Hand-over note after Tuesday's visit.

The customer is a young firm that builds welding cells for trailer and farm-machinery shops. Their control cabinet works and they have signed their first cells, but they have no robot to put in them. They need a floor-standing six-axis welding robot that carries a MIG torch. The first three must be in users' shops this year, then 25 a year.

What it has to do:
- Carry 10 kg, centred 100 mm from the tool face. The torch set takes about 3 kg of that.
- Reach 1.45 m from the axis it turns about to the wrist centre. Fixture tables are about 800 mm high and stand on three sides, so it must turn through at least 290°.
- Tip the torch 90° either way from straight ahead.
- Move at 90°/s or better on the three main axes, and 180°/s at the wrist.
- Come back to a taught seam within 0.2 mm.

What it must fit:
- Feet inside a 550 mm square, on M16 floor anchors.
- No more than 320 kg with the torch, for the users' hoists.
- Their cabinet: six servo drives on 400 V three-phase, sized for 4.55 kW of motors in all, with 24 V for brakes.
- Tool face to ISO 9409-1-50-4-M6, because they already buy a crash sensor for it. The torch is gas-cooled, 350 A, with a body 58 mm across. Its hose hangs from an overhead support.

Spatter and grinding dust are everywhere. If the control fails at full speed and load, the three main axes must still stop at a solid end. After an emergency stop, one fitter must be able to free any single axis. The robot must remember its position through a year without power.

They can pay about €24,000 for each arm, without cabinet and torch, and no more than €40,000 for tooling over the first two years. How it is made, and by whom, is ours to choose.

---

**What 10 kg at full stretch asks of the column**

A gantry that covers 1.45 m all round would span 2.9 m, and its feet must stand in a 550 mm square. So I take a jointed arm on a column. The shoulder goes at 770 mm, close to table height, where the arm reaches farthest.

I set the shoulder 80 mm ahead of the waist axis, the upper arm at 658 mm, and the forearm at 685 mm along a line 200 mm above the elbow. That rise lets the housing behind the elbow pass over the upper arm's head: its underside is about 97 mm above the elbow axis, and the head's radius is 92.

The shoulder's worst case is the arm held out level. With estimated masses: 25 kg at 0.33 m, 47 at 0.66, 15 at 1.01, 8 at 1.37 and the 10 kg load at 1.58, times 9.81, make 796 N m. A 1.5 kW motor of 7.2 N m drives a 161 to 1 reducer whose case turns with the arm, so 160 to 1 counts: 1,152 N m, or about 920 after a fifth for friction. I rate the axis at 900, and the cycloidal reducer is good for 1,000. The elbow needs about 200 N m. A 750 W motor through 151 to 1 is rated at 285, and its reducer at 300.

The waist only accelerates. About 90 kg m² brought to 110°/s in half a second asks 350 N m, before the rotor's share, and the axis is rated at 700. The arm tips the waist bearing with some 0.9 kN m. On a 178 mm race that is 2 × 0.9 / 0.178 = 10 kN, against a static rating of 135 kN. The shoulder's stop is harder on it: 59 kN at up to 142 mm is 8.4 kN m, or 94 kN, which the bearing's maker must confirm.

When the waist accelerates, the arm wrenches the shoulder sideways. A single cheek would leave all of that to the reducer's own bearings. I make shoulder and elbow forks, with the reducer at the near cheek and a 6014 ball bearing at the far one, where the motor also sits. A backlash-free coupling joins motor and reducer.

**A harness through a turning column**

A waist motor on the centre line would block the cables, and a harness outside would wrap round the column. So the motor hangs off-centre inside the pedestal and drives a hollow reducer through a 24:70 gear pair, 153 to 1 in all. A fixed tube leaves a 44 mm way through the middle. The harness hangs in a free loop of 0.93 m, which 165° twists by about 180° a metre. It crosses shoulder and elbow in conduit loops on the far side.

**A wrist with no motor in it**

Bend and twist motors in the wrist would add 2.8 kg at 1.37 m, 38 N m at the shoulder, and put motors and cables in the spatter. I put all three wrist motors behind the elbow, where they partly balance the forearm. Three shafts run inside one another to the wrist. The price is belts and mitre gears, but they turn ahead of reducers of 80 and 50 to 1, which divide their play.

With the wrist bent square, the load's lever is 110 + 100 mm, so roll and bend each hold 10 × 9.81 × 0.21 = 21 N m. They are rated at 50 and 40. Twist, with all 10 kg out at the torch's 118 mm, holds 12 N m against 20.

The inner shaft is 10 mm thick, and its bearings at the two ends of the middle tube are 0.89 m apart. Left like that it would whirl at about 1,500 rpm, and it must run at 2,900. A small bearing in a rubber sleeve half way lifts the whirl to an estimated 5,250 rpm.

Roll's spur pair comes after its reducer, so its play counts in full. 0.24 mm at a 45 mm radius moves the nozzle, 460 mm off the roll axis when the wrist is bent square, by 2.5 mm. That is no use for a 0.2 mm seam. The pinion is therefore split, and six springs of 315 N at 32 mm turn its halves apart with 60 N m, above the drive's rated 50.

**Solid ends**

A steel peg in the pedestal meets a block with a polyurethane buffer on the turret, from either side. I estimate 35 kN. At the peg's 32 mm root that is 35,000 × 39.5 / 3,217 = 430 MPa, against a yield of 750 for 42CrMo4. At shoulder and elbow the upper arm meets buffers between the cheeks, and slanted ribs inside the arm back those places.

**Castings for 25 a year**

€40,000 of tooling rules out dies and large moulds. Sand patterns fit. Pedestal and turret are ductile iron: they sit low, and they hold the peg and the stop. Upper arm, elbow housing, forearm and wrist fork are A356, heat-treated to T6. Iron at the same walls weighs 2.7 times as much, and would take the shoulder past its 900 N m. The upper arm is a box about 140 mm deep and 158 to 176 mm wide, with 7 mm walls. The shoulder's peak of 1,900 N m stresses its narrower section to about 11 MPa, so the stops govern it.

The rear cover, more than half a metre long, is printed in nylon powder with a 3 mm wall, because a mould would eat the tooling money. Gear cases, the plates of wrist and wrist motors, and the hand are milled from 6061, which needs no pattern. The spur gears are hobbed in 16MnCr5, case-hardened, and ground in their seats. Motors, sealed reducers, bearings, belts and mitre gears are bought.

The rear cover has no vents. An aluminium block leads the two smaller motors' heat into the gear case and the casting.

**Putting it together, and getting back in**

The waist drive is built on its plate and lowered into the pedestal; gear case and motor follow from below. The turret sits on a shim ground to the measured step. Ten M10 on a 46 mm radius hold it by friction: 10 × 47 kN × 0.12 × 0.046 m = 2,600 N m, against a peak of 1,700. The rotor's blow at the stop isn't in that sum yet, and must be. Then come upper arm, elbow housing and forearm. Each flange's rim screws are tightened only after the far bearing has set the axis. The wrist, still without its hand, is built on its three shafts at the bench and pushed in from the front.

A hatch in the pedestal lets the waist motor out. On it sit a key switch that stays where it is turned, and six buttons, one for each brake. By hand, a brake lifts only while the key is on and its button is held, and the cabinet starts only once the key is turned back. The hatch also carries the backup cell.

**Held against the note**

- 10 kg at 100 mm: met on five axes, with estimated masses, but not shown at the shoulder. If the arm comes out a tenth heavier, as the castings' volumes suggest for the whole robot, the shoulder holds about 860 N m, only 4% under 900. The sum must be redone with the model's masses, and the arm lightened if it fails.
- Reach: met, 1.451 m. The elbow stops 3.7° short of straight, so an upper arm of 650 mm would give 1.443 m and miss by 7 mm. The 8 mm more cost 6 N m at the shoulder.
- Turn: met, 330°.
- Torch tipped 90° either way: missed in part. The joint has 110° each way, but toward the torch's side the hose ends it at 55°, unless the torch is twisted beside the fork. I must ask the customer whether their seams allow that twist; if not, the bracket must hold the torch farther from the tool face, so that the hose has room to bend before it meets the wrist, to be tried through the full 90°.
- Speeds: met, at 110, 100 and 110°/s, then 220, 220 and 350. Lifting at full stretch, the shoulder's motor gives 796 × 1.75 / 0.8 = 1.7 kW, above its steady 1.5, but only for a second or so.
- Return within 0.2 mm: to be tested. The waist gears' play alone, 0.24 mm at 70 mm ahead of 52.5 to 1, gives 0.12 mm at the nozzle at full stretch; the reducers' play must be added before release.
- Feet: met, 468 by 448 mm.
- Mass: met. I estimate 258 kg, and the castings' volumes point nearer 283.
- Cabinet: met, 400 V and 4.55 kW. Whether it also keeps 24 V on after a stop, and reads the key, is still to be asked.
- Tool face, anchors and torch: met in size, with four M6 on 50 mm, 18 mm holes for M16 and a 58 mm clamp. The anchors' pull at the shoulder's stop has yet to be worked out.
- Solid ends: to be tested. I expect about 110 MPa in the upper arm's wall, against a yield of 165.
- Freeing one axis: to be tested. The key stays where it is turned and the button takes one hand, so of the fitter's two one is left for hoist or arm; a key that springs back would take that one too. An axis that carries weight sinks slowly, so the arm must be slung first. Whether one fitter can then move each axis has to be tried, also with the wrist at its farthest from the buttons.
- Memory: met. 8.5 Ah at 0.6 mA is 14,000 hours.
- Spatter and dust: to be tested.
- Cost: not costed. Sand patterns, the printed cover, milled cases and bought drives serve it, but only quotes for them can settle it.
- First three this year: not shown. It hangs on the lead times of reducers and castings, which I need from the suppliers.

Three weak spots remain. The wrist axes have software limits only. A roll torque above 60 N m opens the gears' 0.3°; the drive's peak is 110, so the controller must cap it along a seam. Pedestal, upper arm and forearm may hold small voids at their thick places, so the first of each gets an X-ray.

**A bracket that waits**

The model that follows doesn't hold the torch farther out yet. The torch bracket can wait for the customer's answer.

design.py (build123d, millimetres) builds the pieces and their assembly, and ends with product, the parts list, where each made piece names the folder of its shop programs. Its other words: bodies: what moves as one, the first standing still; joins: how the copies of a body hold; joints: a tree, each at 0 in the pose drawn; after: joints that move first; holds_by: the pair that keeps a setting, or hand, or load; couples: gears, screws, belts and cables; followers: pushed along until they touch; springs: their two ends; cables: drawn only; order: each copy with the way it comes from, and how far; show: about six seconds of the product at work; stands: false if it is held, hung or bolted down; mounted: what a wall, door or bench holds; yearly: how many are made in a year; spec: the ratings, loads, sizes and flows of such a product; drives: what moves each axis; tools: tool points with their payload; unit: two parts of one bought reducer or screw; tolerances: datums, sizes and fits that matter, by piece. Part 1 of 6:

FILE: design.py
"""Six-axis welding robot: 10 kg, 1.45 m to the wrist centre, on a tall pedestal."""
import math
from functools import cache
from typing import NamedTuple

from build123d import *


# ---------------------------------------------------------------- axes and pose
SHOULDER_X, SHOULDER_Z = -80, 770
ARM_L = 658  # shoulder to elbow
FOREARM_RISE = 200  # elbow to the forearm's line
FOREARM_L = 685  # along that line to the wrist centre
FLANGE_L = 110  # wrist centre to the tool face
LEAN, ELBOW_TURN, ROLL, BEND = 15, -14, 21, -42  # as it stands, from upright, square, level and straight
WAIST_RANGE, SHOULDER_RANGE, ELBOW_RANGE = (-165, 165), (-100, 60), (-80, 70)
ROLL_RANGE, BEND_RANGE, TWIST_RANGE = (-180, 180), (-110, 110), (-220, 220)
# The hose, bent no tighter than three diameters, sets the controller's limit: toward the side that carries the torch the bend ends at 55 degrees.
# It has its whole range while the twist holds the torch beside the fork, within 10 degrees of this angle either way round.
TORCH_ASIDE = 90

# ---------------------------------------------------------------- shop sizes
FIT, WIDE_FIT = 0.04, 0.16  # play of a spigot that locates; the second above 100 across
PRESS, LIGHT_PRESS = 0.04, 0.01  # interference of a pin or a large bearing, and of a small bearing
BOND = 0.03  # play of a bearing ring that is set in retaining compound
DRAFT = 1  # degrees, on cast faces
LEAD = 0.8  # lead-in of a bored seat
PITCH = {3: 0.5, 4: 0.7, 5: 0.8, 6: 1, 8: 1.25, 10: 1.5, 12: 1.75}
CLEAR = {3: 3.4, 4: 4.5, 5: 5.5, 6: 6.6, 8: 9, 10: 11, 12: 13.5}
SINK = {3: (6, 3.5), 4: (8, 4.5), 5: (10, 6), 6: (11, 7), 8: (15, 9), 10: (18, 11), 12: (20, 13)}  # counterbores for ISO 4762
HEAD = {3: (5.5, 2.5), 4: (7, 3), 5: (8.5, 4), 6: (10, 5), 8: (13, 6), 10: (16, 8), 12: (18, 10)}  # head diameter, key
SET_D, SET_L = 4, 5  # set screws, each over a key
HUB_PIN, HUB_PIN_L, TUBE_PIN_L = 3, 20, 8  # ISO 8752 spring pins: on a 10 shaft one shears at 31 N m, against a peak of 2.4
TUBE_KEY, TUBE_KEY_L, TUBE_KEY_SUNK, TUBE_KEYWAY = 3, 10, 1.8, 1.4  # DIN 6885 A, small enough for the middle tube's wall
SLOT_SLACK, PIN_PLAY = 2, 0.02  # a dowel's slot is so much longer than the pin; and its play in a slot or a slip hole
ZERO_PIN, WRIST_ZERO_PIN = 8, 6  # gauge pins: each axis has a pair of reamed holes that line up at its zero
PLUG_D, PLUG_L, PLUG_THREAD_L = 6, 8, 10  # set screws that close the wrist's grease ports


# ---------------------------------------------------------------- bought drives
class Bearing(NamedTuple):
    bore: float
    od: float
    width: float


class Motor(NamedTuple):
    side: float
    length: float
    flange: float
    pilot: float
    pilot_l: float
    pcd: float
    bolt: int
    shaft: float
    shaft_l: float
    key: float
    plug: float
    angled: bool = False
    sealed: bool = False


class Cycloid(NamedTuple):
    od: float
    flange: float
    body: float
    depth: float
    pcd: float
    bolt: int
    out_d: float
    out_h: float
    out_pcd: float
    out_count: int
    out_bolt: int
    ratio: float


class StrainWave(NamedTuple):
    od: float
    flange: float
    pcd: float
    count: int
    bolt: int
    body: float
    back: float
    nose: float
    nose_l: float
    out_d: float
    out_h: float
    out_pcd: float
    out_count: int
    out_bolt: int
    ratio: int


class Belt(NamedTuple):
    pitch: float
    teeth: int
    land: float  # pitch line to the pulley's tips
    back: float
    tooth: float
    pulley_w: float


MAIN_BEARING, SUPPORT_BEARING = Bearing(70, 110, 20), Bearing(60, 78, 10)  # 6014, 6812
TUBE_BEARING, SHAFT_BEARING = Bearing(25, 37, 7), Bearing(10, 19, 5)  # 6805, 6800
TUBE_BEARING_SEAT, SHAFT_BEARING_SEAT = TUBE_BEARING.od - LIGHT_PRESS, SHAFT_BEARING.od - LIGHT_PRESS
STEADY_BEARING = Bearing(10, 15, 4)  # 6700
WAIST_BEARING = Bearing(115, 240, 28)
WAIST_SEAL, MOTOR_SEAL, ROLL_SEAL, TUBE_SEAL = Bearing(50, 72, 8), Bearing(22, 35, 7), Bearing(90, 110, 12), Bearing(25, 40, 7)
V_RING = Bearing(180, 193, 8)  # as fitted
MAIN_MOTOR = Motor(130, 230, 12, 110, 5, 145, 8, 22, 55, 6, 26, sealed=True)
ELBOW_MOTOR = Motor(80, 215, 8, 70, 3, 90, 6, 19, 40, 6, 24, angled=True)
ROLL_MOTOR = Motor(60, 165, 7, 50, 3, 70, 5, 14, 40, 5, 16)
WRIST_MOTOR = ROLL_MOTOR._replace(length=140, shaft_l=48)
BRAKE_FROM, ENCODER_FROM = 0.58, 0.82  # of a motor's length
KEY_PROUD, KEYWAY = {5: 2, 6: 2.5}, {5: 2.3, 6: 2.8}  # DIN 6885 A, by the key's width: over the shaft's radius
KEY_FROM = 9  # from a motor's face
WAIST_REDUCER = Cycloid(250, 45, 186, 45, 233, 8, 112, 63, 92, 12, 10, 52.5)  # two of its output's twelve holes are for dowels
SHOULDER_REDUCER = Cycloid(189, 22, 160, 40, 174, 8, 140, 34, 118, 12, 10, 161)
ELBOW_REDUCER = Cycloid(136, 20, 112, 32, 124, 6, 102, 30, 80, 8, 8, 151)
ROLL_REDUCER = StrainWave(107, 10, 96, 8, 5, 80, 33, 86, 12, 64, 14, 42, 6, 6, 80)
BEND_REDUCER = StrainWave(90, 5, 80, 6, 4, 40, 6, 70, 30, 54, 34, 30, 6, 5, 80)
TWIST_REDUCER = StrainWave(66, 8, 72, 4, 4, 54, 25, 56, 20, 46, 24, 22, 6, 4, 50)
MOTOR_BELT, WRIST_BELT, BELT_W = Belt(5, 57, 0.57, 1.17, 1.9, 14), Belt(3, 79, 0.38, 0.8, 1.1, 13), 9  # HTD 5M and 3M
MOTOR_PULLEY, SHAFT_PULLEY = 24, 30  # teeth
PULLEY_FLANGE = 1.3  # one pulley of each belt has none, so that the belt slides on and off
MITRE_MODULE, SMALL_MITRE, LARGE_MITRE = 1.25, 20, 30
MITRE_HUB, TUBE_MITRE_HUB = 32, 46.5  # apex to the hub's end
MITRE_PIN = 7  # hub's end to its cross pin

# ---------------------------------------------------------------- pedestal
PEDESTAL_H, PEDESTAL_W, PEDESTAL_CORNER, PEDESTAL_WALL = 598, 376, 30, 8
WAIST_D = 346
FOOT_SPAN, FOOT_W, FOOT_H, FOOT_HOLE, FOOT_RECESS = (390, 370), 78, 65, 18, 44  # the feet fit the mill's table
LEDGE_Z, LEDGE_BORE, RIM_BORE, RIM_T = 540, 272, 328, 22
PEG_ANGLE, PEG_Z, PEG_R, PEG_D, PEG_TIP, PEG_L = 260, 550, 176, 32, 18, 64  # the waist's fixed stop
PEG_BOSS_W, PEG_BOSS_Z = 80, 510  # under the ledge
PEG_SCREW, PEG_SCREW_L, PEG_SCREW_R, PEG_FLAT, PEG_FLAT_L = 10, 25, 149, 1.5, 12  # a set screw from below holds the peg, so that it can be changed
PAD_X, PAD_RIM, WINDOW_RIM = 190, (2, 8.5), (17, 19.5)  # pads and windows, from the edges of their covers
PAD_WALL, PAD_SIDE = 9, 6  # each pad is cored out from behind, so that it freezes with the wall
PANEL_T, PANEL_Z = 4, 252


class Cover(NamedTuple):
    way: str
    width: float
    height: float
    thickness: float
    z: float


PANEL_COVER = Cover("+X", 116, 335, PANEL_T, PANEL_Z)  # carries the connectors
HATCH_COVER = Cover("+Y", 204, 329, 3, 225)  # the waist motor is changed and its gears are greased through here
SOCKET_W, SOCKET_H, SOCKET_FLANGE = 44, 29, 4
POWER_Z, POWER_L, POWER_HOOD = 175, 120, 100
SIGNAL_Z, SIGNAL_L, SIGNAL_HOOD = 345, 84, 58
BOARD_L, BOARD_W, BOARD_T, BOARD_EDGE, SPACER_L = 76, 46, 1.6, 4, 7
PANEL_BOARD_Z, BOARD_PLUGS, BOARD_PLUG_Y, BOARD_TRUNK = 270, (-22, 0, 22), -12, (-10, 12)
BOARD_BUTTONS, BOARD_ONWARD, BOARD_SWITCH, BOARD_CELL, PIN_PITCH = (7, 12), (19, 17), (-25, 17), (24, 10), 2  # plugs
BUTTON_D, BUTTON_PITCH, BUTTONS_AT = 16, 32, (-26, 110)  # on the hatch, two rows with a brake release for each axis
GUARD_D, GUARD_H, GUARD_T = 26, 12, 1  # a collar round each button lets only a fingertip reach it
SWITCH_D, SWITCH_AT, SWITCH_NOTCH = 22, (-50, -25), (3.2, 12.95)  # the buttons work only while this key switch is on; IEC 60947-5-1 hole
CELL_D, CELL_L, HOLDER_D, HOLDER_AT = 26.2, 50, 34, (-26, -100)  # IEC size C, changed from outside

# ---------------------------------------------------------------- waist
TURRET_Z = 601
WAIST_PLATE_Z, WAIST_RIM_PCD = 543, 300
WAIST_RIM_ANGLES = (*range(0, 270, 30), 286, 300, 330)  # one screw stands off the pitch, clear of the peg's socket, so the plate fits one way only
WAIST_OUTER_PCD, WAIST_INNER_PCD, WAIST_RACE = 217, 139, 178
WAIST_HOLLOW, WAIST_INPUT_D, WAIST_INPUT_L, WAIST_GEAR_PCD = 54, 100, 4, 86
GEAR_MODULE, BACKLASH = 2, 0.12
WAIST_PINION, WAIST_GEAR, WAIST_GEAR_W, WAIST_GEAR_HUB = 24, 70, 20, 10
WAIST_CENTRES = GEAR_MODULE * (WAIST_PINION + WAIST_GEAR) / 2
PINION_W, PINION_HUB, PINION_HUB_D, PINION_LIFT = 23, 11, 40, 18
WAIST_MOTOR_ANGLE = 135
WAIST_CASE_D, WAIST_CASE_H, WAIST_CASE_POCKET, WAIST_CASE_PCD = 196, 62, 38, 176
WAIST_CASE_ROOF, WAIST_CASE_SCREWS, WAIST_CASE_DOWELS = 5, (42.5, 55, 6), 70  # over the pinion; first angle, pitch and count; angle to each side of the motor
O_RING_BORE, O_RING_CORD, O_RING_GROOVE = 155, 2.5, (3.3, 1.9)  # round the gear's room: squeezed by 24%, in a groove that it fills to 78%
CABLE_TUBE_D, CABLE_TUBE_WALL, CABLE_TUBE_L, CABLE_TUBE_SEAT = 50, 3, 178, 18
WAIST_SHIM = 2  # ground to the measured step between the bearing's inner ring and the reducer's output
WAIST_DOWEL_L, WAIST_DOWEL_PROUD = 30, 15  # over the reducer's output
WAIST_DOWEL, CASE_DOWEL, DOWEL_PRESS = 10, 8, 0.03  # the turret holds its stop's dowels in holes that an undersize reamer cuts
V_RING_GROOVE_D, BEARING_NIPPLE_AT = 204, (85, -55)  # radius and angle

# ---------------------------------------------------------------- end stops
# Polyurethane of 90 Shore A stops rated load at full speed and reach, with the drive still pushing, within 6 degrees:
# waist 250 J with its rotor and gears, and 35 kN (430 MPa in the peg), shoulder 180 J and 59 kN (18 MPa), elbow 45 J and 21 kN (13 MPa).


class Buffer(NamedTuple):
    width: float
    depth: float
    height: float


WAIST_BUFFER, SHOULDER_BUFFER, ELBOW_BUFFER = Buffer(70, 64, 50), Buffer(100, 32, 40), Buffer(60, 28, 38)
BUFFER_PLATE_T, BUFFER_EAR, STOP_OVERRUN = 5, 16, 1  # overrun: degrees beyond the range
SHOULDER_LEVERS, ELBOW_LEVERS = (109, 142), (76, 105)  # along the upper arm from the axis, to where its front and its back meet a buffer
SHOULDER_PADS, ELBOW_PADS = (20, 20), (12, 44)  # thickness of the cast seats, front and back
STOP_POST_W, STOP_POST_FOOT = 50, (84, 156)  # carries the shoulder's rear seat
DOG_R, DOG_W, DOG_NECK, DOG_WALL, DOG_SLOT, DOG_CORNER = 164, 104, 26, 14, 32, 6  # the turret's dog: the peg enters its slot from either side
DOG_SCREWS, DOG_DOWELS, DOG_BOLT = 40, 80, 12  # spans, and the size of both
DOG_DOWEL_POSITION = 0.02  # both dowels bear the blow, so both sit in round holes, which are held to this zone

# ---------------------------------------------------------------- turret, shoulder and elbow
TURRET_T, TURRET_EDGE, TURRET_CROWN, TURRET_HOLE = 37, 32, 256, 52
WAIST_ZERO_AT = (150, 278)  # radius and angle
FORK_ZERO_R = 74
EYE_ANGLE, EYE_R, EYE_THREAD = 60, 128.5, 12  # for two DIN 580 eye bolts, which lift the folded robot and are taken out in service
CHEEK_IN, BOSS_H = 85, 2
TURRET_CHEEK_R, TURRET_CHEEK_FOOT, TURRET_CHEEK_ROOT = 130, 117, 24
ELBOW_CHEEK_R, ELBOW_CHEEK_FRONT, ELBOW_CHEEK_REAR, ELBOW_CHEEK_TOP = 102, -45, 187, -22
CABLE_HOLE, TURRET_CABLE_AT, ELBOW_CABLE_AT = 30, (18, 60), (45, -58)  # wide enough for a motor's plug
CONDUIT_D, FITTING_D, FITTING_L, FITTING_T, FITTING_SCREWS, FITTING_GRIP = 34, 44, 35, 5, 60, 24  # on the far side
TURRET_CONDUIT_AT, TURRET_CONDUIT_TURN, ARM_CONDUITS_AT, ELBOW_CONDUIT_AT = (62, 80), 110, ((30, 190), (30, 488)), (122, -58)
ADAPTER_SPIGOT, ADAPTER_BORE, ADAPTER_END = 114, 58, 60
CARRIER_BORE, CARRIER_PILOT_L = 32, 6  # each flange centres its reducer's output here
COUPLING_D, COUPLING_HUB, COUPLING_GAP, COUPLING_JAW, COUPLING_EYE = 55, 30, 18, 16, 28  # jaw coupling of size 24


class Fork(NamedTuple):
    motor: Motor
    reducer: Cycloid
    cheek: float  # centre plane to the cheek's machined face
    bore: float
    flange: float
    flange_t: float
    pcd: float
    count: int
    bolt: int
    adapter: float
    adapter_t: float
    adapter_h: float
    adapter_pcd: float
    hub: float


SHOULDER = Fork(MAIN_MOTOR, SHOULDER_REDUCER, 125, 194, 250, 15, 228, 12, 8, 212, 20, 20, 190, 230)
ELBOW = Fork(ELBOW_MOTOR, ELBOW_REDUCER, 122, 140, 172, 13, 155, 8, 6, 168, 14, 35, 150, 184)
SHOULDER_DISC_D, SHOULDER_DISC_H, SHOULDER_DISH = 206, 33, 62
ELBOW_CONE_H, ELBOW_EYE, ELBOW_EYE_DEPTH = 18, 24, 15

# ---------------------------------------------------------------- upper arm
HUB_Y = 82
ARM_DEPTH, ARM_TAPER, ARM_W, ARM_NECK_W, ARM_CORNER = 142, 6, 176, 158, 12
ARM_STEPS = (145, 544)  # the sides stand proud between these heights
ARM_WALL, HUB_WALL, HUB_ROOM = 7, 8, (-50, 58)
ARM_JOG = (3, 8)  # from each step to where the core begins and ends its own, so that the wall stays even
ARM_RIB_T, ARM_RIB_WINDOW = 10, 64  # at each end a rib slants between the two places that meet the buffers
ELBOW_RIB_DROP = 11  # below the middles of the elbow's buffers, so that core sand stands between rib and hub

# ---------------------------------------------------------------- elbow housing and forearm, about the forearm's line above the elbow
HOUSING_KEEL, HOUSING_CREASE, HOUSING_ROOF = (50, -102), (137, 80), (70, 162)  # half width, height
HOUSING_CORNER, NOSE_X, TAIL_X = 8, -108, 545
TAIL_CUT, TAIL_R = ((458, -106), (TAIL_X, 22)), 80
SEAM = ((0, -18), (253, -18), (170, -106))  # the cover's lower edge
COVER_WALL, COVER_GAP, COVER_SCREW_X = 3, 1.5, (17, 137, 231)
HOUSING_WALL, NOSE_WALL, BULKHEAD_X, BULKHEAD_T = 7, 20, 260, 14
BULKHEAD_WINDOW = (64, 17, -80.5)  # cable way
HAND_HOLE_D, HAND_HOLE_X = 90, 190  # in the roof, under the cover: reaches the roll pinion's lock pin and the harness
COLLAR_D, COLLAR_L, TUBE_ROOT_D, TUBE_NOSE_D = 176, 98, 160, 147
FOREARM_SPIGOT, FOREARM_SPIGOT_L, FOREARM_BORE, FOREARM_PCD, FOREARM_WALL = 100, 8, 84, 136, 7
COLLAR_JOG = (11, 6)  # from the collar's shoulder back to where the core begins and ends its own, so that the wall stays even
FOREARM_DOWEL, FOREARM_DOWEL_L, FOREARM_DOWEL_PROUD = 8, 20, 6  # clocks the forearm, which carries the roll's zero hole

# ---------------------------------------------------------------- wrist drives behind the elbow
ROLL_TUBE_D, ROLL_TUBE_WALL, JOURNAL_L, JOURNAL_BORE, JOURNAL_PCD = 65, 3, 36, 46, 58  # the tube passes through the front bearing
JOURNAL_SPIGOT, JOURNAL_SPIGOT_L, JOURNAL_REGISTER_L = 60, 20, 8  # the spigot sits in the tube's bored end
ROLL_TEETH, ROLL_GEAR_W, ROLL_GEAR_HUB, RACE_HUB_D = 45, 18, 4, 80
ROLL_CENTRES = GEAR_MODULE * ROLL_TEETH
ROLL_SHIM = 1  # picked from 0.5 to 1.5 so that the roll tube has no end play
# The roll pinion is a scissor gear: six springs of 315 N turn its loose ring against the other flank with 60 N m,
# more than the drive's rated 50 and the 38 that payload and torch ask in a start or stop.
# On the bench a tapered pin through both halves draws their teeth into line, and the pinion is turned until it faces its way through the bulkhead.
# Once the gear case is screwed down, the pin is drawn out forward and a cap closes the way.
LOCK_PIN, LOCK_PIN_R, LOCK_PIN_ANGLE, LOCK_WAY_ANGLE = 6, 35.5, 270, 73  # angles: on the pinion, between two springs, and on the bulkhead
PINION_SPIGOT, PINION_SPLIT, PINION_RECESS = 28, 0.15, (40, 2)  # split: degrees that each half stands off the middle of the backlash
SPRING_WIRE, SPRING_D, SPRING_COILS, SPRING_FREE, SPRING_L = 2.2, 11, 5, 24.5, 20
SPRING_COUNT, SPRING_R, SPRING_ROOM, SPRING_TRAVEL = 6, 32, (14, 5.7), 0.5
CLIP_T, CLIP_GROOVE_D, CLIP_GROOVE_W, CLIP_LUG, CLIP_LUG_W, CLIP_BACK, CLIP_GAP = 1.5, 26.6, 1.6, 4.7, 4, 3.2, 4.2  # DIN 471, 28 x 1.5
ROLL_CASE_H, ROLL_CASE_R, ROLL_CASE_POCKET, ROLL_POCKET_D = 40, 16, 30, 106
ROLL_CASE_OUTLINE = [(25, -66), (56, -54), (76, 10), (76, 108), (40, 152)]
ROLL_ADAPTER_L, ROLL_ADAPTER_T, ROLL_ADAPTER_NECK = 35, 10, 86  # centres the roll motor on its reducer
PILLAR_D, PILLAR_L, PILLAR_SPIGOT, PILLARS, BRIDGE_SCREWS = 14, 38, 10, [(62, 100)], [(50, -38)]
BRIDGE_OUTLINE = [(24, -63), (53, -52), (61, -29)]  # leads the wrist motors' heat into the gear case and the casting, 0.07 K/W
MOTOR_PLATE_T, MOTOR_PLATE_R, MOTOR_ANGLE, BELT_TRAVEL = 8, 8, 30, 3
PULLEY_WAY, BELT_WINDOW = 40, 60  # a motor comes out with its pulley, and its belt through the window
SLIDE_T, SLIDE_SCREW, SLIDE_EAR = 8, (16, 38), 8
MOTOR_PLATE_OUTLINE = [(42, -64), (60, -46), (72, -6), (96, 2), (102, 72), (74, 112), (45, 112), (45, 71), (19, 45)]  # notched round the roll motor's adapter
REAR_BOARD_Z = -36
PULLEY_GAP = 3
MIDDLE_TUBE_D, MIDDLE_TUBE_BORE, STEADY_LIP = 28, 18, 2
SNAP_WIRE, SNAP_GAP, SNAP_GROOVE_D, SNAP_GROOVE_R = 0.8, 2, 9.2, 0.5  # DIN 7993 A10, one on each side of the steady bearing

# ---------------------------------------------------------------- wrist, about its centre
WRIST_R, WRIST_W, FORK_Y, FORK_GAP = 78, 184, 66, 86
FORK_REAR, PLATE_REAR, NECK_REAR, ROLL_GAP = 108, 132, 158, 2
COVER_RIM, FACET_X, CAP_X, CAP_D, CAP_BORE = 3, -22, -46, 46, 38
THROAT_X, THROAT_ANGLE = 41.5, 22
CROSS_X = (WRIST_BELT.teeth - SHAFT_PULLEY) * WRIST_BELT.pitch / 2  # cross shafts
CARTRIDGE_Y, CARTRIDGE_NOSE, CARTRIDGE_NOSE_L, CARTRIDGE_PCD, WRIST_PULLEY_Y = 46, 42, 14, 51, 73
END_PLAY = 0.1  # between the pinned hubs of a 10 shaft: its spacer is picked this much shorter than the measured gap
PULLEY_SPACER_L, SHAFT_SPACER_L = WRIST_PULLEY_Y - FORK_Y - END_PLAY, PULLEY_GAP - END_PLAY
CROSS_SHAFT_FROM, MITRE_ROOM, TIP_X, TIP_GAP = 9, 44, 48, 1  # the gap lies between the inner shaft's end and the fork
RETAINER_D, RETAINER_BORE, RETAINER_T, RETAINER_PCD = 56, 34, 3, 46  # clamps the middle tube's front bearing, which locates both long shafts
TRACK_BORE, ROLL_ZERO_AT, BEND_ZERO_R, TWIST_ZERO_Z = 84, (25, -59), 50, (24, -18)
IDLER_X, IDLER_D, IDLER_W, IDLER_STUD, IDLER_H, IDLER_THROW = 47, 19, 10.4, 12, 19, 3  # eccentrics that tighten the wrist belts
BEND_R, BEND_FRONT, BEND_SIDE, BEND_WALL = 36, 58, 34, 12
TRUNNION_SIDE, TRUNNION_BOSS = 41, 60  # on the bend housing's near side a boss reaches into the cheek's bore and carries the cartridge
TOOL_D, TOOL_RECESS, TOOL_RECESS_DEPTH, TOOL_PCD = 63, 31.5, 6, 50  # ISO 9409-1-50-4-M6

# ---------------------------------------------------------------- torch, from the tool face
SENSOR_T, SENSOR_NOSE, SENSOR_L = 14, 38, 52
SENSOR_GAP, SENSOR_PLATE, SENSOR_BALL, SENSOR_PIVOT, SENSOR_SWING = 5, 8, 24, 28, 8  # its sprung head gives by this many degrees
BRACKET_R, BRACKET_T, BRACKET_W, BRACKET_CRANK, BRACKET_BLEND = 39, 24, 36, (46, 80), 10
TORCH_X, TORCH_D, TORCH_NUT_D, TORCH_FROM, TORCH_TO = 118, 58, 64, 8, 145
TORCH_KEY, TORCH_KEY_L = 6, 14  # the nut's shoulder and a half-round key seat the torch in one place
CLAMP_R, CLAMP_Z, CLAMP_T, CLAMP_LUG, CLAMP_LUG_W, CLAMP_GAP = 39, 42, 30, 54, 26, 2
TORCH_NECK_D, TORCH_STRAIGHT, TORCH_BEND_R, TORCH_ANGLE, NOZZLE_D, NOZZLE_L, HOSE_D = 21, 45, 120, 50, 26, 84, 30

# ---------------------------------------------------------------- frames of the links
WAYS = {"+X": (1, 0, 0), "-X": (-1, 0, 0), "+Y": (0, 1, 0), "-Y": (0, -1, 0), "+Z": (0, 0, 1), "-Z": (0, 0, -1)}


def facing(way, at=(0, 0, 0), turn=0):
    """The place of a round piece whose own z points that way."""
    return Location(Plane(at, x_dir=(0, 1, 0) if "X" in way else (1, 0, 0), z_dir=WAYS[way])) * Rot(0, 0, turn)


FLOOR = Location()
TURRET = Pos(0, 0, TURRET_Z)
SHOULDER_AXIS = Pos(SHOULDER_X, 0, SHOULDER_Z)
ARM = SHOULDER_AXIS * Rot(0, LEAN, 0)
ARM_TOP = ARM * Pos(0, 0, ARM_L)
ELBOW_AXIS = ARM_TOP * Rot(0, ELBOW_TURN, 0)
HOUSING = ELBOW_AXIS * Pos(0, 0, FOREARM_RISE)
ROLLED = HOUSING * Rot(ROLL, 0, 0)
WRIST = ROLLED * Pos(-FOREARM_L, 0, 0)
HAND = WRIST * Rot(0, BEND - 90, 0)  # z along the twist axis
TOOL = HAND * Pos(0, 0, FLANGE_L)


# ---------------------------------------------------------------- modelling helpers
def sin(degrees):
    return math.sin(math.radians(degrees))


def cos(degrees):
    return math.cos(math.radians(degrees))


def tan(degrees):
    return math.tan(math.radians(degrees))


def polar(r, angle, at=(0, 0)):
    return at[0] + r * cos(angle), at[1] + r * sin(angle)


def ring(pcd, count, start=None, at=(0, 0)):
    """A bolt circle; it starts half a pitch off the first axis unless a start is given."""
    return [polar(pcd / 2, (180 / count if start is None else start) + 360 * k / count, at) for k in range(count)]


def both_sides(points):
    """Points and their images across the second axis, in the order of an outline."""
    return [*points, *[(-u, v) for u, v in points[::-1] if u]]


def side(y):
    """The sketch plane at that y, with x to the right and z up."""
    return Plane.XZ.offset(-y)


class Holes(NamedTuple):
    """Like holes in the face that looks that way and lies at that level; spots are the other two coordinates."""
    way: str
    level: float
    spots: list
    d: float
    depth: float
    kind: str = "drilled"  # or tapped, reamed, bored (flat floor, with a lead-in)
    through: bool = False
    sink: tuple = (0, 0)
    onward: float = 0  # the tapping drill runs on by so much

    def points(self, down=0):
        k = "XYZ".index(self.way[1])
        return [Vector(*spot[:k], self.level, *spot[k:]) - Vector(WAYS[self.way]) * down for spot in self.spots]

    def drilled_depth(self):
        return self.depth + (0 if self.through else 3 * PITCH[self.d] if self.kind == "tapped" else 0.6) + self.onward

    def pilot(self):
        return round(self.d - (PITCH[self.d] - 0.01 if self.kind == "tapped" else (0.2 if self.d < 13 else 0.5) if self.kind == "reamed" else 0), 1)


def clearance(way, level, spots, size, depth, sunk=False):
    return Holes(way, level, spots, CLEAR[size], depth, "drilled", True, SINK[size] if sunk else (0, 0))


def tapped(way, level, spots, size, depth, through=False):
    return Holes(way, level, spots, size, depth, "tapped", through)


def bored(way, level, at, d, depth):
    return Holes(way, level, [at], d, depth, "bored")


def reamed(way, level, spots, d, depth, through=False):
    return Holes(way, level, spots, d, depth, "reamed", through)


def grease_port(way, level, spots, wall):
    return tapped(way, level, spots, PLUG_D, PLUG_THREAD_L)._replace(onward=wall - PLUG_THREAD_L)


def drill(*patterns, at=FLOOR):
    """Cuts hole patterns into the part that is being built."""
    cutters = []
    for h in patterns:
        r = h.d / 2
        if h.kind == "bored":
            half = [(r + LEAD, 0), (r, -LEAD), (r, -h.depth), (0, -h.depth)]
        else:
            half = [(h.sink[0] / 2, 0), (h.sink[0] / 2, -h.sink[1]), (r, -h.sink[1])] if h.sink[0] else [(r, 0)]
            core, deep = h.pilot() / 2, h.drilled_depth()
            half += [(r, -h.depth), (0, -h.depth)] if h.through else [(r, -h.depth), (core, -h.depth), (core, -deep), (0, -deep - core * tan(31))]
        with BuildSketch(Plane.XZ) as section:
            Polygon((0, 0), *dict.fromkeys(half), align=None)
        cutter = revolve(section.sketch, Axis.Z, mode=Mode.PRIVATE).solid()
        cutters += [cutter.moved(at * facing(h.way, p)) for p in h.points()]
    add(cutters, mode=Mode.SUBTRACT)


class PinSlot(NamedTuple):
    """A slot in a face across z: it locates its dowel sideways, and gives toward the other dowel or the pilot."""
    way: str
    level: float
    at: tuple
    toward: tuple
    pin: float
    depth: float

    def sketch(self):
        with BuildSketch(Plane((*self.at, self.level), x_dir=Vector(self.toward) - Vector(self.at), z_dir=WAYS[self.way])) as slot:
            SlotOverall(self.pin + SLOT_SLACK, self.pin + PIN_PLAY)
        return slot.sketch


def hole_and_slot(way, level, spots, pin, depth):
    """For a pair of dowels."""
    return reamed(way, level, spots[:1], pin, depth), PinSlot(way, level, spots[1], spots[0], pin, depth)


def cut_slot(slot):
    extrude(slot.sketch(), -slot.depth, dir=WAYS[slot.way], mode=Mode.SUBTRACT)


class Profile(NamedTuple):
    """Steps about z, from start. A step is (diameter, end) or (diameter, diameter, end); square edges get a chamfer."""
    start: float
    outside: list
    inside: list = None
    edge: float = 0.5

    def half_section(self):
        """Radius and height of each corner: up the outside, and down the inside."""
        def run(steps):
            starts = [self.start, *[step[-1] for step in steps]]
            return [p for z, (*d, end) in zip(starts, steps) for p in ((d[0] / 2, z), (d[-1] / 2, end))]

        corners = [Vector(p) for p in dict.fromkeys(run(self.outside) + run(self.inside or [(0, self.outside[-1][-1])])[::-1])]
        half = []
        for a, b, c in zip(corners[-1:] + corners, corners, corners[1:] + corners[:1]):
            u, v = (b - a).normalized(), (c - b).normalized()
            square = self.edge and b.X > 0 and u.cross(v).Z > 0.95 and min((b - a).length, (c - b).length) > 2.1 * self.edge
            half += [b - u * self.edge, b + v * self.edge] if square else [b]
        return [(p.X, p.Y) for p in half]


def turned(start, outside, inside=None, edge=0.5, at=FLOOR, mode=Mode.ADD):
    """Revolves a profile into the part that is being built."""
    with BuildSketch(Plane(at * Plane.XZ.location)) as section:
        Polygon(*Profile(start, outside, inside, edge).half_section(), align=None)
    revolve(section.sketch, Axis.Z.located(at), mode=mode)


def rounded(points, radius, plane=Plane.XY):
    with BuildSketch(plane) as outline:
        Polygon(*points, align=None)
        if radius:
            fillet(outline.vertices(), radius)
    return outline.sketch


def loft_rows(rows, mode=Mode.ADD):
    add(Solid.make_loft([row.wire() for row in rows], ruled=True), mode=mode)


def cheek(at, r, first, second, plane):
    """A round boss with tangents to two points of its base; the boss lies to the left of first -> second."""
    def touch(point, hand):
        du, dv = point[0] - at[0], point[1] - at[1]
        return math.degrees(math.atan2(dv, du) + hand * math.acos(r / math.hypot(du, dv)))

    begin, end = touch(second, 1), touch(first, -1)
    with BuildSketch(plane) as outline:
        with BuildLine():
            CenterArc(at, r, begin, (end - begin) % 360)
            Polyline(polar(r, end, at), first, second, polar(r, begin, at))
        make_face()
    return outline.sketch


def arm_half(z):
    """From the upper arm's middle to its front or back."""
    return (ARM_DEPTH - ARM_TAPER * z / ARM_L) / 2


def stop_seats(at, hub_z, turns, levers, buffer):
    """The seats of two buffers; each looks at the upper arm's front or back as it stands just beyond its range."""
    return [Pos(at[0], 0, at[1]) * Rot(0, turn, 0) * facing(way, (hand * (arm_half(hub_z + lever) + buffer.height), 0, lever))
            for way, hand, turn, lever in zip(("+X", "-X"), (-1, 1), turns, levers)]


def buffer_threads(buffer):
    return tapped("+Z", 0, both_sides([((buffer.width + BUFFER_EAR) / 2, 0)]), 6, 13)


def add_stop_pads(seats, buffer, thicknesses):
    for seat, thickness in zip(seats, thicknesses):
        with BuildSketch(Plane(seat)) as pad:
            Rectangle(buffer.width + 2 * BUFFER_EAR + 2, buffer.depth)
        extrude(pad.sketch, -thickness)


def fitting_holes(wall):
    """The cable way and the two threads under a conduit fitting, through a wall of that thickness."""
    return Holes("+Z", 0, [(0, 0)], CABLE_HOLE, wall, through=True), tapped("+Z", 0, both_sides([(FITTING_SCREWS / 2, 0)]), 5, min(wall, 10), wall < 10)


@cache
def gear_outline(teeth):
    """Involute teeth of 20 degrees, one of them on +x."""
    r = GEAR_MODULE * teeth / 2
    base, tip, root = r * cos(20), r + GEAR_MODULE, r - 1.25 * GEAR_MODULE

    def half(radius):
        angle = math.acos(min(base / radius, 1))
        return math.degrees((math.pi * GEAR_MODULE - 2 * BACKLASH) / 4 / r + tan(20) - math.radians(20) - math.tan(angle) + angle)

    foot = max(base, root + 0.25 * GEAR_MODULE)
    flank = [(radius, half(radius)) for radius in (foot, (foot + tip) / 2, tip)]
    with BuildSketch() as outline:
        with BuildLine():
            edges = []
            for k in range(teeth):
                a, step = 360 * k / teeth, 360 / teeth
                up, down = [polar(q, a - w) for q, w in flank], [polar(q, a + w) for q, w in flank]
                gap = [polar(root, a + flank[0][1] + 0.05 * step), polar(root, a + step - flank[0][1] - 0.05 * step), polar(foot, a + step - flank[0][1])]
                edges += [Edge.make_three_point_arc(*up), Edge.make_three_point_arc(up[2], polar(tip, a), down[2]), Edge.make_three_point_arc(*down)]
                edges += [Edge.make_line(p, q) for p, q in zip([down[0], *gap], gap)]
            add(edges)
        make_face()
    return outline.sketch


def gear_from(blank, teeth, z, width):
    """The turned blank, with teeth where it has the full diameter."""
    core = GEAR_MODULE * (teeth - 2.5) - 1
    turned(*blank._replace(outside=[(min(d, core), end) for d, end in blank.outside]))
    with BuildSketch(Plane.XY.offset(z)) as rim:
        add(gear_outline(teeth))
        Circle(core / 2 - 1, mode=Mode.SUBTRACT)
    extrude(rim.sketch, width)


def blank_d(teeth):
    return GEAR_MODULE * (teeth + 2)


def motor_keyway(motor):
    """A hub's keyway for that motor's shaft: its reach from the axis, and its width."""
    return motor.shaft / 2 + KEYWAY[motor.key], motor.key


def key_top(motor):
    return motor.shaft / 2 + KEY_PROUD[motor.key]


def cut_keyway(keyway, start, end):
    with BuildSketch(Plane.XY.offset(start)) as way:
        Rectangle(*keyway, align=(Align.MIN, Align.CENTER))
    extrude(way.sketch, end - start, mode=Mode.SUBTRACT)


def set_screw_hole(od, z, inside):
    """From the outside to the keyway, whose reach is inside."""
    return tapped("+X", od / 2, [(0, z)], SET_D, od / 2 - inside + 0.5, through=True)


def milled_flat(place, length, width):
    """What lies above a flat that is milled on a round rim."""
    with BuildSketch(Plane(place)) as flat:
        Rectangle(length, width)
    return extrude(flat.sketch, 10, mode=Mode.PRIVATE)


def pin_holes(od, *levels):
    """Right across a hub or a shaft, for spring pins."""
    return Holes("+X", od / 2 + 0.5, [(0, z) for z in levels], HUB_PIN, od + 1, through=True)


# ================================================================ pedestal
CENTRE = (0, 0)
FEET = both_sides([(FOOT_SPAN[0] / 2, hand * FOOT_SPAN[1] / 2) for hand in (-1, 1)])
RIM_Z = PEDESTAL_H - RIM_T
COVERS = (PANEL_COVER, HATCH_COVER)


def cover_holes(cover):
    spots = [(u * (cover.width / 2 - 8), v * (cover.height / 2 - 12)) for u in (1, -1) for v in (1, 1 / 3, -1 / 3, -1)]
    return clearance("+Z", cover.thickness, spots, 5, cover.thickness)


ANCHOR_HOLES = Holes("-Z", 0, FEET, FOOT_HOLE, FOOT_H, through=True)
RIM_SEAT = bored("+Z", PEDESTAL_H, CENTRE, RIM_BORE, RIM_T)
LEDGE_SEAT = bored("+Z", RIM_Z, CENTRE, LEDGE_BORE, RIM_Z - PEG_BOSS_Z)
RIM_THREADS = tapped("+Z", RIM_Z, [polar(WAIST_RIM_PCD / 2, angle) for angle in WAIST_RIM_ANGLES], 10, 22)
PAD_THREADS = [tapped(cover.way, PAD_X, [(u, v + cover.z) for u, v in cover_holes(cover).spots], 5, PAD_WALL, True) for cover in COVERS]
PEG_PLACE, PEG_SHANK = Rot(0, 0, PEG_ANGLE) * facing("+X", (PEG_R, 0, PEG_Z)), PEG_R - LEDGE_BORE / 2
PEG_HOLE = Holes("+Z", 1, [CENTRE], PEG_D, PEG_SHANK + 3, through=True)
PEG_THREAD = tapped("-Z", PEG_BOSS_Z, [polar(PEG_SCREW_R, PEG_ANGLE)], PEG_SCREW, PEG_Z - PEG_BOSS_Z - PEG_D / 2 + 1, True)


def pedestal_row(z, inset=0):
    """A rounded square at the floor that runs into a circle at the top."""
    t = z / PEDESTAL_H
    width, corner = PEDESTAL_W + (WAIST_D - PEDESTAL_W) * t, PEDESTAL_CORNER + (WAIST_D / 2 - 1 - PEDESTAL_CORNER) * t
    with BuildSketch(Plane.XY.offset(z)) as row:
        RectangleRounded(width - 2 * inset, width - 2 * inset, corner - inset)
    return row.sketch


def pad_plane(cover):
    way = Vector(WAYS[cover.way])
    return Plane(way * PAD_X, x_dir=Vector(0, 0, 1).cross(way), z_dir=way)


def pad_outline(cover):
    half, top = cover.width / 2 + PAD_RIM[0], cover.z + cover.height / 2 + PAD_RIM[1]
    return rounded(both_sides([(half + top * tan(DRAFT), 0), (half, top)]), 0, pad_plane(cover))


def pad_window(cover):
    with BuildSketch(pad_plane(cover)) as window:
        with Locations((0, cover.z)):
            RectangleRounded(cover.width - 2 * WINDOW_RIM[0], cover.height - 2 * WINDOW_RIM[1], 12)
    return window.sketch


def pad_pocket(cover):
    with BuildSketch(pad_plane(cover).offset(-PAD_WALL)) as pocket:
        with Locations((0, cover.z)):
            RectangleRounded(cover.width + 2 * (PAD_RIM[0] - PAD_SIDE), cover.height + 2 * (PAD_RIM[1] - PAD_SIDE), 6)
    return pocket.sketch


@cache
def pedestal_body():
    with BuildPart() as body:
        loft_rows([pedestal_row(0), pedestal_row(PEDESTAL_H)])
        with BuildSketch():
            for x, y in FEET:
                SlotCenterPoint((x - math.copysign(FOOT_W / 3, x), y - math.copysign(FOOT_W / 3, y)), (x, y), FOOT_W)
        extrude(amount=FOOT_H, taper=2 * DRAFT)
        with BuildSketch(Plane.XY.offset(FOOT_H)):  # recesses for the anchors' washers
            with Locations(*FEET):
                Circle(FOOT_RECESS / 2)
        extrude(amount=-5, taper=10, mode=Mode.SUBTRACT)
        for cover in COVERS:
            extrude(pad_outline(cover), -30, dir=WAYS[cover.way])
    return body.part


def peg_boss():
    with BuildSketch(Plane.XY.offset(PEG_BOSS_Z)) as plan:
        with PolarLocations(PEG_R - PEG_SHANK / 2 - 6, 1, PEG_ANGLE):
            Rectangle(PEG_SHANK + 12, PEG_BOSS_W)
    return extrude(plan.sketch, LEDGE_Z - PEG_BOSS_Z, mode=Mode.PRIVATE)


def pedestal_room(floor):
    with BuildPart() as room:
        loft_rows([pedestal_row(floor, PEDESTAL_WALL), pedestal_row(LEDGE_Z, PEDESTAL_WALL)])
        for cover in COVERS:
            extrude(pad_pocket(cover), -35, dir=WAYS[cover.way])
        add(peg_boss(), mode=Mode.SUBTRACT)
    return room.part


def make_pedestal():
    with BuildPart() as pedestal:
        add(pedestal_body())
        add(pedestal_room(-1), mode=Mode.SUBTRACT)
        for cover in COVERS:
            extrude(pad_window(cover), -35, dir=WAYS[cover.way], mode=Mode.SUBTRACT)
        drill(ANCHOR_HOLES, RIM_SEAT, LEDGE_SEAT, RIM_THREADS, PEG_THREAD, *PAD_THREADS)
        drill(PEG_HOLE, at=PEG_PLACE)
    return pedestal.part


PEG_PROFILE = Profile(1 - PEG_SHANK, [(PEG_D - FIT, 2), (PEG_D - FIT, PEG_TIP, PEG_L)], edge=LEAD)
PEG_SEAT = facing("-Y", (0, PEG_FLAT - PEG_D / 2, PEG_SCREW_R - PEG_R))  # for the set screw, underneath, where the peg's bending stress is nil


def make_peg():
    with BuildPart() as peg:
        turned(*PEG_PROFILE)
        add(milled_flat(PEG_SEAT, PEG_D, PEG_FLAT_L), mode=Mode.SUBTRACT)
    return peg.part


def socket_screws(length):
    return [(u * (SOCKET_W / 2 - 6), v * (length / 2 + 5)) for u in (1, -1) for v in (1, -1)]


BOARD_HOLES = [(u * (BOARD_L / 2 - BOARD_EDGE), v * (BOARD_W / 2 - BOARD_EDGE)) for u in (1, -1) for v in (1, -1)]
SOCKETS = ((POWER_Z - PANEL_Z, POWER_L), (SIGNAL_Z - PANEL_Z, SIGNAL_L))
SOCKET_THREADS = tapped("+Z", PANEL_T, [(u, v + z) for z, length in SOCKETS for u, v in socket_screws(length)], 4, PANEL_T, True)
PANEL_BOARD_THREADS = tapped("+Z", PANEL_T, [(u, v + PANEL_BOARD_Z - PANEL_Z) for u, v in BOARD_HOLES], 3, PANEL_T, True)


BUTTON_GRID = [(column, row) for row in (0, 1) for column in (-1, 0, 1)]
BUTTON_SPOTS = [(BUTTONS_AT[0] + BUTTON_PITCH * column, BUTTONS_AT[1] - BUTTON_PITCH * row) for column, row in BUTTON_GRID]
HATCH_HOLES = [*[(at, BUTTON_D + 0.2) for at in BUTTON_SPOTS], (HOLDER_AT, HOLDER_D + 0.3), (SWITCH_AT, SWITCH_D + 0.3)]


def cover_blank(cover, sockets=(), round_holes=()):
    holes = cover_holes(cover)
    with BuildSketch() as blank:
        RectangleRounded(cover.width, cover.height, 6)
        with Locations(*holes.spots):
            Circle(holes.d / 2, mode=Mode.SUBTRACT)
        for z, length in sockets:
            with Locations((0, z)):
                RectangleRounded(SOCKET_W - 8, length - 6, 3, mode=Mode.SUBTRACT)
        for at, d in round_holes:
            with Locations(at):
                Circle(d / 2, mode=Mode.SUBTRACT)
    return blank.sketch


def make_connector_plate():
    with BuildPart() as plate:
        extrude(cover_blank(PANEL_COVER, SOCKETS), PANEL_T)
        drill(SOCKET_THREADS, PANEL_BOARD_THREADS)
    return plate.part


def hatch_blank():
    with BuildSketch() as blank:
        add(cover_blank(HATCH_COVER, round_holes=HATCH_HOLES))
        with Locations(SWITCH_AT):
            Rectangle(*SWITCH_NOTCH, align=(Align.CENTER, Align.MIN), mode=Mode.SUBTRACT)
    return blank.sketch


def make_service_cover():
    with BuildPart() as cover:
        extrude(hatch_blank(), HATCH_COVER.thickness)
    return cover.part


@cache
def make_board():
    with BuildPart() as board:
        with BuildSketch():
            Rectangle(BOARD_L, BOARD_W)
            with Locations(*BOARD_HOLES):
                Circle(1.6, mode=Mode.SUBTRACT)
        extrude(amount=BOARD_T)
    return board.part


# ================================================================ waist
WAIST_PLATE_H = PEDESTAL_H - WAIST_PLATE_Z
WAIST_BEARING_Z = TURRET_Z - WAIST_BEARING.width
WAIST_PLATE_HOLES = clearance("+Z", WAIST_PLATE_H, RIM_THREADS.spots, 10, RIM_T, sunk=True)
WAIST_BEARING_THREADS = tapped("+Z", WAIST_BEARING_Z - WAIST_PLATE_Z, ring(WAIST_OUTER_PCD, 12), 8, 19)
WAIST_REDUCER_THREADS = tapped("-Z", 0, ring(WAIST_REDUCER.pcd, 12, 0), 8, 17)
WAIST_ZERO_HOLE = reamed("+Z", WAIST_PLATE_H, [polar(*WAIST_ZERO_AT)], ZERO_PIN, 12)
WAIST_PLATE_PROFILE = Profile(0, [(LEDGE_BORE - WIDE_FIT, WAIST_PLATE_H - RIM_T), (RIM_BORE - 2, WAIST_PLATE_H)],
                              [(WAIST_REDUCER.body, 10), (WAIST_RACE + 2, WAIST_BEARING_THREADS.level), (WAIST_BEARING.od, WAIST_PLATE_H)], LEAD)


def make_waist_plate():
    with BuildPart() as plate:
        turned(*WAIST_PLATE_PROFILE)
        drill(WAIST_PLATE_HOLES, WAIST_BEARING_THREADS, WAIST_REDUCER_THREADS, WAIST_ZERO_HOLE)
    return plate.part


WAIST_GEAR_H = WAIST_GEAR_W + WAIST_GEAR_HUB
WAIST_GEAR_HOLES = clearance("-Z", 0, ring(WAIST_GEAR_PCD, 6), 5, WAIST_GEAR_H, sunk=True)
WAIST_GEAR_BLANK = Profile(0, [(blank_d(WAIST_GEAR), WAIST_GEAR_W), (WAIST_INPUT_D + 12, WAIST_GEAR_H)],
                           [(WAIST_SEAL.od, WAIST_SEAL.width), (WAIST_HOLLOW, WAIST_GEAR_H - 2), (WAIST_INPUT_D, WAIST_GEAR_H)], 0.3)


def make_waist_gear():
    with BuildPart() as gear:
        gear_from(WAIST_GEAR_BLANK, WAIST_GEAR, 0, WAIST_GEAR_W)
        drill(WAIST_GEAR_HOLES)
    return gear.part


PINION_H = PINION_HUB + PINION_W
PINION_SET = set_screw_hole(PINION_HUB_D, PINION_HUB / 2, motor_keyway(MAIN_MOTOR)[0])
WAIST_PINION_BLANK = Profile(0, [(PINION_HUB_D, PINION_HUB), (blank_d(WAIST_PINION), PINION_H)], [(MAIN_MOTOR.shaft, PINION_H)], 0.3)


def make_waist_pinion():
    with BuildPart() as pinion:
        gear_from(WAIST_PINION_BLANK, WAIST_PINION, PINION_HUB, PINION_W)
        cut_keyway(motor_keyway(MAIN_MOTOR), 0, PINION_H)
        drill(PINION_SET)
    return pinion.part

WAIST_MOTOR_AT = (WAIST_CENTRES, 0)
WAIST_CASE_FLOOR = WAIST_CASE_H - WAIST_CASE_POCKET
WAIST_CASE_ANGLES = [WAIST_CASE_SCREWS[0] + WAIST_CASE_SCREWS[1] * k for k in range(WAIST_CASE_SCREWS[2])]  # the first and the last lie under the motor's flange
WAIST_CASE_HOLES = clearance("-Z", 0, [polar(WAIST_CASE_PCD / 2, angle) for angle in WAIST_CASE_ANGLES], 8, WAIST_CASE_H, sunk=True)
WAIST_MOTOR_SEAT = bored("-Z", 0, WAIST_MOTOR_AT, MAIN_MOTOR.pilot, MAIN_MOTOR.pilot_l + 1)
WAIST_MOTOR_THREADS = tapped("-Z", 0, ring(MAIN_MOTOR.pcd, 4, at=WAIST_MOTOR_AT), 8, 15)
CABLE_TUBE_HOLE = bored("+Z", WAIST_CASE_FLOOR, CENTRE, CABLE_TUBE_D + 0.1, CABLE_TUBE_SEAT)
WAIST_PORT_R, EARTH_ANGLE, OUTLET_RING_T = 55, 290, 1
WAIST_NIPPLE_THREAD = tapped("-Z", 0, [polar(WAIST_PORT_R, 150)], 6, WAIST_CASE_FLOOR, True)
WAIST_OUTLET_THREAD = tapped("-Z", 0, [polar(WAIST_PORT_R, 220)], 8, WAIST_CASE_FLOOR, True)  # opened while greasing, which spares the seal
EARTH_THREAD = tapped("-Z", 0, [polar(WAIST_CASE_PCD / 2, EARTH_ANGLE)], 6, 12)
WAIST_CASE_DOWEL_SPOTS = [polar(WAIST_CASE_PCD / 2, hand * WAIST_CASE_DOWELS) for hand in (1, -1)]  # set the gears' centres and centre the seal's track
WAIST_CASE_DOWEL_HOLE, WAIST_CASE_SLOT = hole_and_slot("+Z", WAIST_CASE_H, WAIST_CASE_DOWEL_SPOTS, CASE_DOWEL, 12)
HARNESS_D, HARNESS_CLAMP_H, HARNESS_LUG, HARNESS_LUG_T = 28, 15, 30, 2  # a clamp holds the fixed end of the loop that takes the waist's twist
HARNESS_THREAD = tapped("-Z", 0, [polar(WAIST_CASE_PCD / 2, -WAIST_MOTOR_ANGLE)], 6, 12)
GEAR_ROOM, PINION_ROOM, CABLE_WAY = blank_d(WAIST_GEAR) + 4, blank_d(WAIST_PINION) + 2, CABLE_TUBE_D - 2 * CABLE_TUBE_WALL
GROOVE_OD = O_RING_BORE + 2 * O_RING_CORD + 0.2
GROOVE_ID, GROOVE_FLOOR = GROOVE_OD - 2 * O_RING_GROOVE[0], WAIST_CASE_H - O_RING_GROOVE[1]


def waist_case_outline():
    with BuildSketch() as outline:
        Circle(WAIST_CASE_D / 2)
        with Locations(WAIST_MOTOR_AT):
            RectangleRounded(MAIN_MOTOR.side, MAIN_MOTOR.side, 12)
        fillet([v for v in outline.vertices() if WAIST_CENTRES / 2 < v.X < WAIST_CENTRES], 20)
    return outline.sketch


def make_waist_gear_case():
    with BuildPart() as case:
        extrude(waist_case_outline(), WAIST_CASE_H)
        with BuildSketch(Plane.XY.offset(WAIST_CASE_FLOOR)):
            Circle(GEAR_ROOM / 2)
        extrude(amount=WAIST_CASE_POCKET, mode=Mode.SUBTRACT)
        with BuildSketch():  # the pinion's room is blind, so that the joint face runs unbroken round the gear's
            Circle(CABLE_WAY / 2)
            with Locations(WAIST_MOTOR_AT):
                Circle(PINION_ROOM / 2)
        extrude(amount=WAIST_CASE_H - WAIST_CASE_ROOF, mode=Mode.SUBTRACT)
        turned(GROOVE_FLOOR, [(GROOVE_OD, WAIST_CASE_H)], [(GROOVE_ID, WAIST_CASE_H)], 0, mode=Mode.SUBTRACT)
        drill(WAIST_CASE_HOLES, WAIST_MOTOR_SEAT, WAIST_MOTOR_THREADS, CABLE_TUBE_HOLE, WAIST_NIPPLE_THREAD, WAIST_OUTLET_THREAD, HARNESS_THREAD, EARTH_THREAD, WAIST_CASE_DOWEL_HOLE)
        cut_slot(WAIST_CASE_SLOT)
    return case.part


@cache
def make_tube(d, bore, length):
    with BuildPart() as tube:
        with BuildSketch():
            Circle(d / 2)
            Circle(bore / 2, mode=Mode.SUBTRACT)
        extrude(amount=length)
    return tube.part


CABLE_TUBE_PROFILE = Profile(0, [(CABLE_TUBE_D, CABLE_TUBE_L)], [(CABLE_WAY, CABLE_TUBE_L)], LEAD)


def make_cable_tube():
    """Hardened and ground where the waist gear's seal runs."""
    with BuildPart() as tube:
        turned(*CABLE_TUBE_PROFILE)
    return tube.part


WAIST_OUTPUT_SPOTS = ring(WAIST_REDUCER.out_pcd, WAIST_REDUCER.out_count, 0)
WAIST_DOWEL_SPOTS = WAIST_OUTPUT_SPOTS[::WAIST_REDUCER.out_count // 2]


def waist_shim_blank():
    with BuildSketch() as blank:
        Circle(WAIST_REDUCER.out_d / 2 - 0.5)
        Circle(WAIST_HOLLOW / 2 + 1, mode=Mode.SUBTRACT)
        with Locations(*WAIST_OUTPUT_SPOTS):
            Circle(CLEAR[WAIST_REDUCER.out_bolt] / 2, mode=Mode.SUBTRACT)
    return blank.sketch


def make_waist_shim():
    with BuildPart() as shim:
        extrude(waist_shim_blank(), WAIST_SHIM)
    return shim.part


DOG_PLACE = Rot(0, 0, PEG_ANGLE - 180) * facing("+X", (DOG_R, 0, TURRET_EDGE / 2))  # on the turret; its y points up
DOG_PEG_Y = PEG_Z - TURRET_Z - TURRET_EDGE / 2
DOG_POCKET_H, DOG_FLOOR = WAIST_BUFFER.depth + 2 * DOG_CORNER, DOG_NECK + WAIST_BUFFER.height + 1
DOG_T, DOG_LOW = DOG_FLOOR + DOG_WALL, DOG_PEG_Y - DOG_POCKET_H / 2 - 12
DOG_HOLES = clearance("+Z", DOG_T, both_sides([(DOG_SCREWS / 2, 0)]), DOG_BOLT, DOG_T)._replace(sink=(SINK[DOG_BOLT][0], DOG_T - DOG_NECK))
DOG_DOWEL_HOLES = reamed("-Z", 0, both_sides([(DOG_DOWELS / 2, 0)]), DOG_BOLT + PIN_PLAY, 22)


def dog_band(low, high, width=DOG_W, corner=0):
    return rounded(both_sides([(width / 2, low), (width / 2, high)]), corner)


def dog_outline():
    return dog_band(DOG_LOW, TURRET_EDGE / 2, corner=4)


def dog_pocket():
    return dog_band(DOG_PEG_Y - DOG_POCKET_H / 2, DOG_PEG_Y + DOG_POCKET_H / 2, WAIST_BUFFER.width + 0.2, DOG_CORNER + 0.5)


def make_waist_stop():
    """The peg presses one end of the buffer, and the shoulders at the other end hold it."""
    with BuildPart() as dog:
        extrude(dog_outline(), DOG_T, dir=(0, 0, 1))
        extrude(dog_band(DOG_LOW, -TURRET_EDGE / 2), DOG_NECK, dir=(0, 0, 1), mode=Mode.SUBTRACT)
        extrude(dog_pocket(), DOG_FLOOR, dir=(0, 0, 1), mode=Mode.SUBTRACT)
        extrude(dog_band(DOG_PEG_Y - DOG_SLOT / 2, DOG_PEG_Y + DOG_SLOT / 2), DOG_FLOOR, dir=(0, 0, 1), mode=Mode.SUBTRACT)
        drill(DOG_HOLES, DOG_DOWEL_HOLES)
    return dog.part


# ================================================================ the two forks: shoulder and elbow
class ForkHoles(NamedTuple):
    near_bore: Holes
    near_threads: Holes
    far_bore: Holes
    far_threads: Holes
    zero: Holes


def fork_holes(fork, at):
    """Seats in the two cheeks: flange on the near side, motor adapter and zero hole on the far side."""
    y, t = fork.cheek, fork.cheek - CHEEK_IN
    return ForkHoles(bored("-Y", -y, at, fork.bore, t), tapped("-Y", -y, ring(fork.pcd, fork.count, at=at), fork.bolt, 2.25 * fork.bolt),
                     bored("+Y", y, at, ADAPTER_SPIGOT, t), tapped("+Y", y, ring(fork.adapter_pcd, 8, at=at), fork.bolt, 2.25 * fork.bolt + 2),
                     reamed("+Y", y, [polar(FORK_ZERO_R, 90, at)], ZERO_PIN, t, True))


def add_cheeks(fork, at, r, first, second):
    for hand in (1, -1):
        extrude(cheek(at, r, first, second, side(hand * CHEEK_IN)), hand * (CHEEK_IN + BOSS_H - fork.cheek), taper=DRAFT)
        boss = facing("+Y" if hand > 0 else "-Y", (at[0], 0, at[1]))
        turned(fork.cheek - BOSS_H - 1, [(fork.flange + 4, fork.flange + 2, fork.cheek)], edge=0, at=boss)


TURRET_AXIS = (SHOULDER_X, SHOULDER_Z - TURRET_Z)
TURRET_BASE = ((-TURRET_CHEEK_FOOT, TURRET_CHEEK_ROOT), (TURRET_CHEEK_FOOT, TURRET_CHEEK_ROOT))
TURRET_FORK = fork_holes(SHOULDER, TURRET_AXIS)
TURRET_PILOT = bored("-Z", 0, CENTRE, WAIST_REDUCER.out_d, WAIST_PLATE_Z + WAIST_REDUCER.out_h + WAIST_SHIM - TURRET_Z)
TURRET_BEARING_HOLES = Holes("+Z", TURRET_T, ring(WAIST_INNER_PCD, 12), CLEAR[8], TURRET_T, "drilled", True, (23, 2))
# Ten M10 on a radius of 46 hold 2600 N m by friction; the pilot centres the turret, and a dowel in a radial slot keeps the zero.
TURRET_REDUCER_HOLES = TURRET_BEARING_HOLES._replace(spots=[at for at in WAIST_OUTPUT_SPOTS if at not in WAIST_DOWEL_SPOTS], d=CLEAR[WAIST_REDUCER.out_bolt])
TURRET_SLOT = PinSlot("-Z", TURRET_PILOT.depth, WAIST_DOWEL_SPOTS[0], CENTRE, WAIST_DOWEL, WAIST_DOWEL_PROUD - WAIST_SHIM + 1)
TURRET_ZERO_HOLE = reamed("-Z", 0, WAIST_ZERO_HOLE.spots, ZERO_PIN, TURRET_T, True)
TURRET_NIPPLE_THREAD = tapped("+Z", TURRET_T, [polar(*BEARING_NIPPLE_AT)], 6, 10)._replace(onward=TURRET_T - 12)  # feeds the crossed rollers, inside the V-ring
DOG_THREADS, DOG_SEAT_DOWELS = tapped("+Z", 0, DOG_HOLES.spots, DOG_BOLT, 22), DOG_DOWEL_HOLES._replace(way="+Z", d=DOG_BOLT - DOWEL_PRESS)
EYE_PLACE = Pos(TURRET_AXIS[0], 0, TURRET_AXIS[1]) * Rot(0, 90 - EYE_ANGLE, 0) * Pos(0, 0, EYE_R)
EYE_THREADS = tapped("+Z", 0, [(0, hand * (CHEEK_IN + SHOULDER.cheek - BOSS_H) / 2) for hand in (1, -1)], EYE_THREAD, 21)
TURRET_FITTING = facing("+Y", (TURRET_CONDUIT_AT[0], SHOULDER.cheek - BOSS_H, TURRET_CONDUIT_AT[1]), -TURRET_CONDUIT_TURN)
TURRET_FITTING_HOLES = fitting_holes(SHOULDER.cheek - BOSS_H - CHEEK_IN)
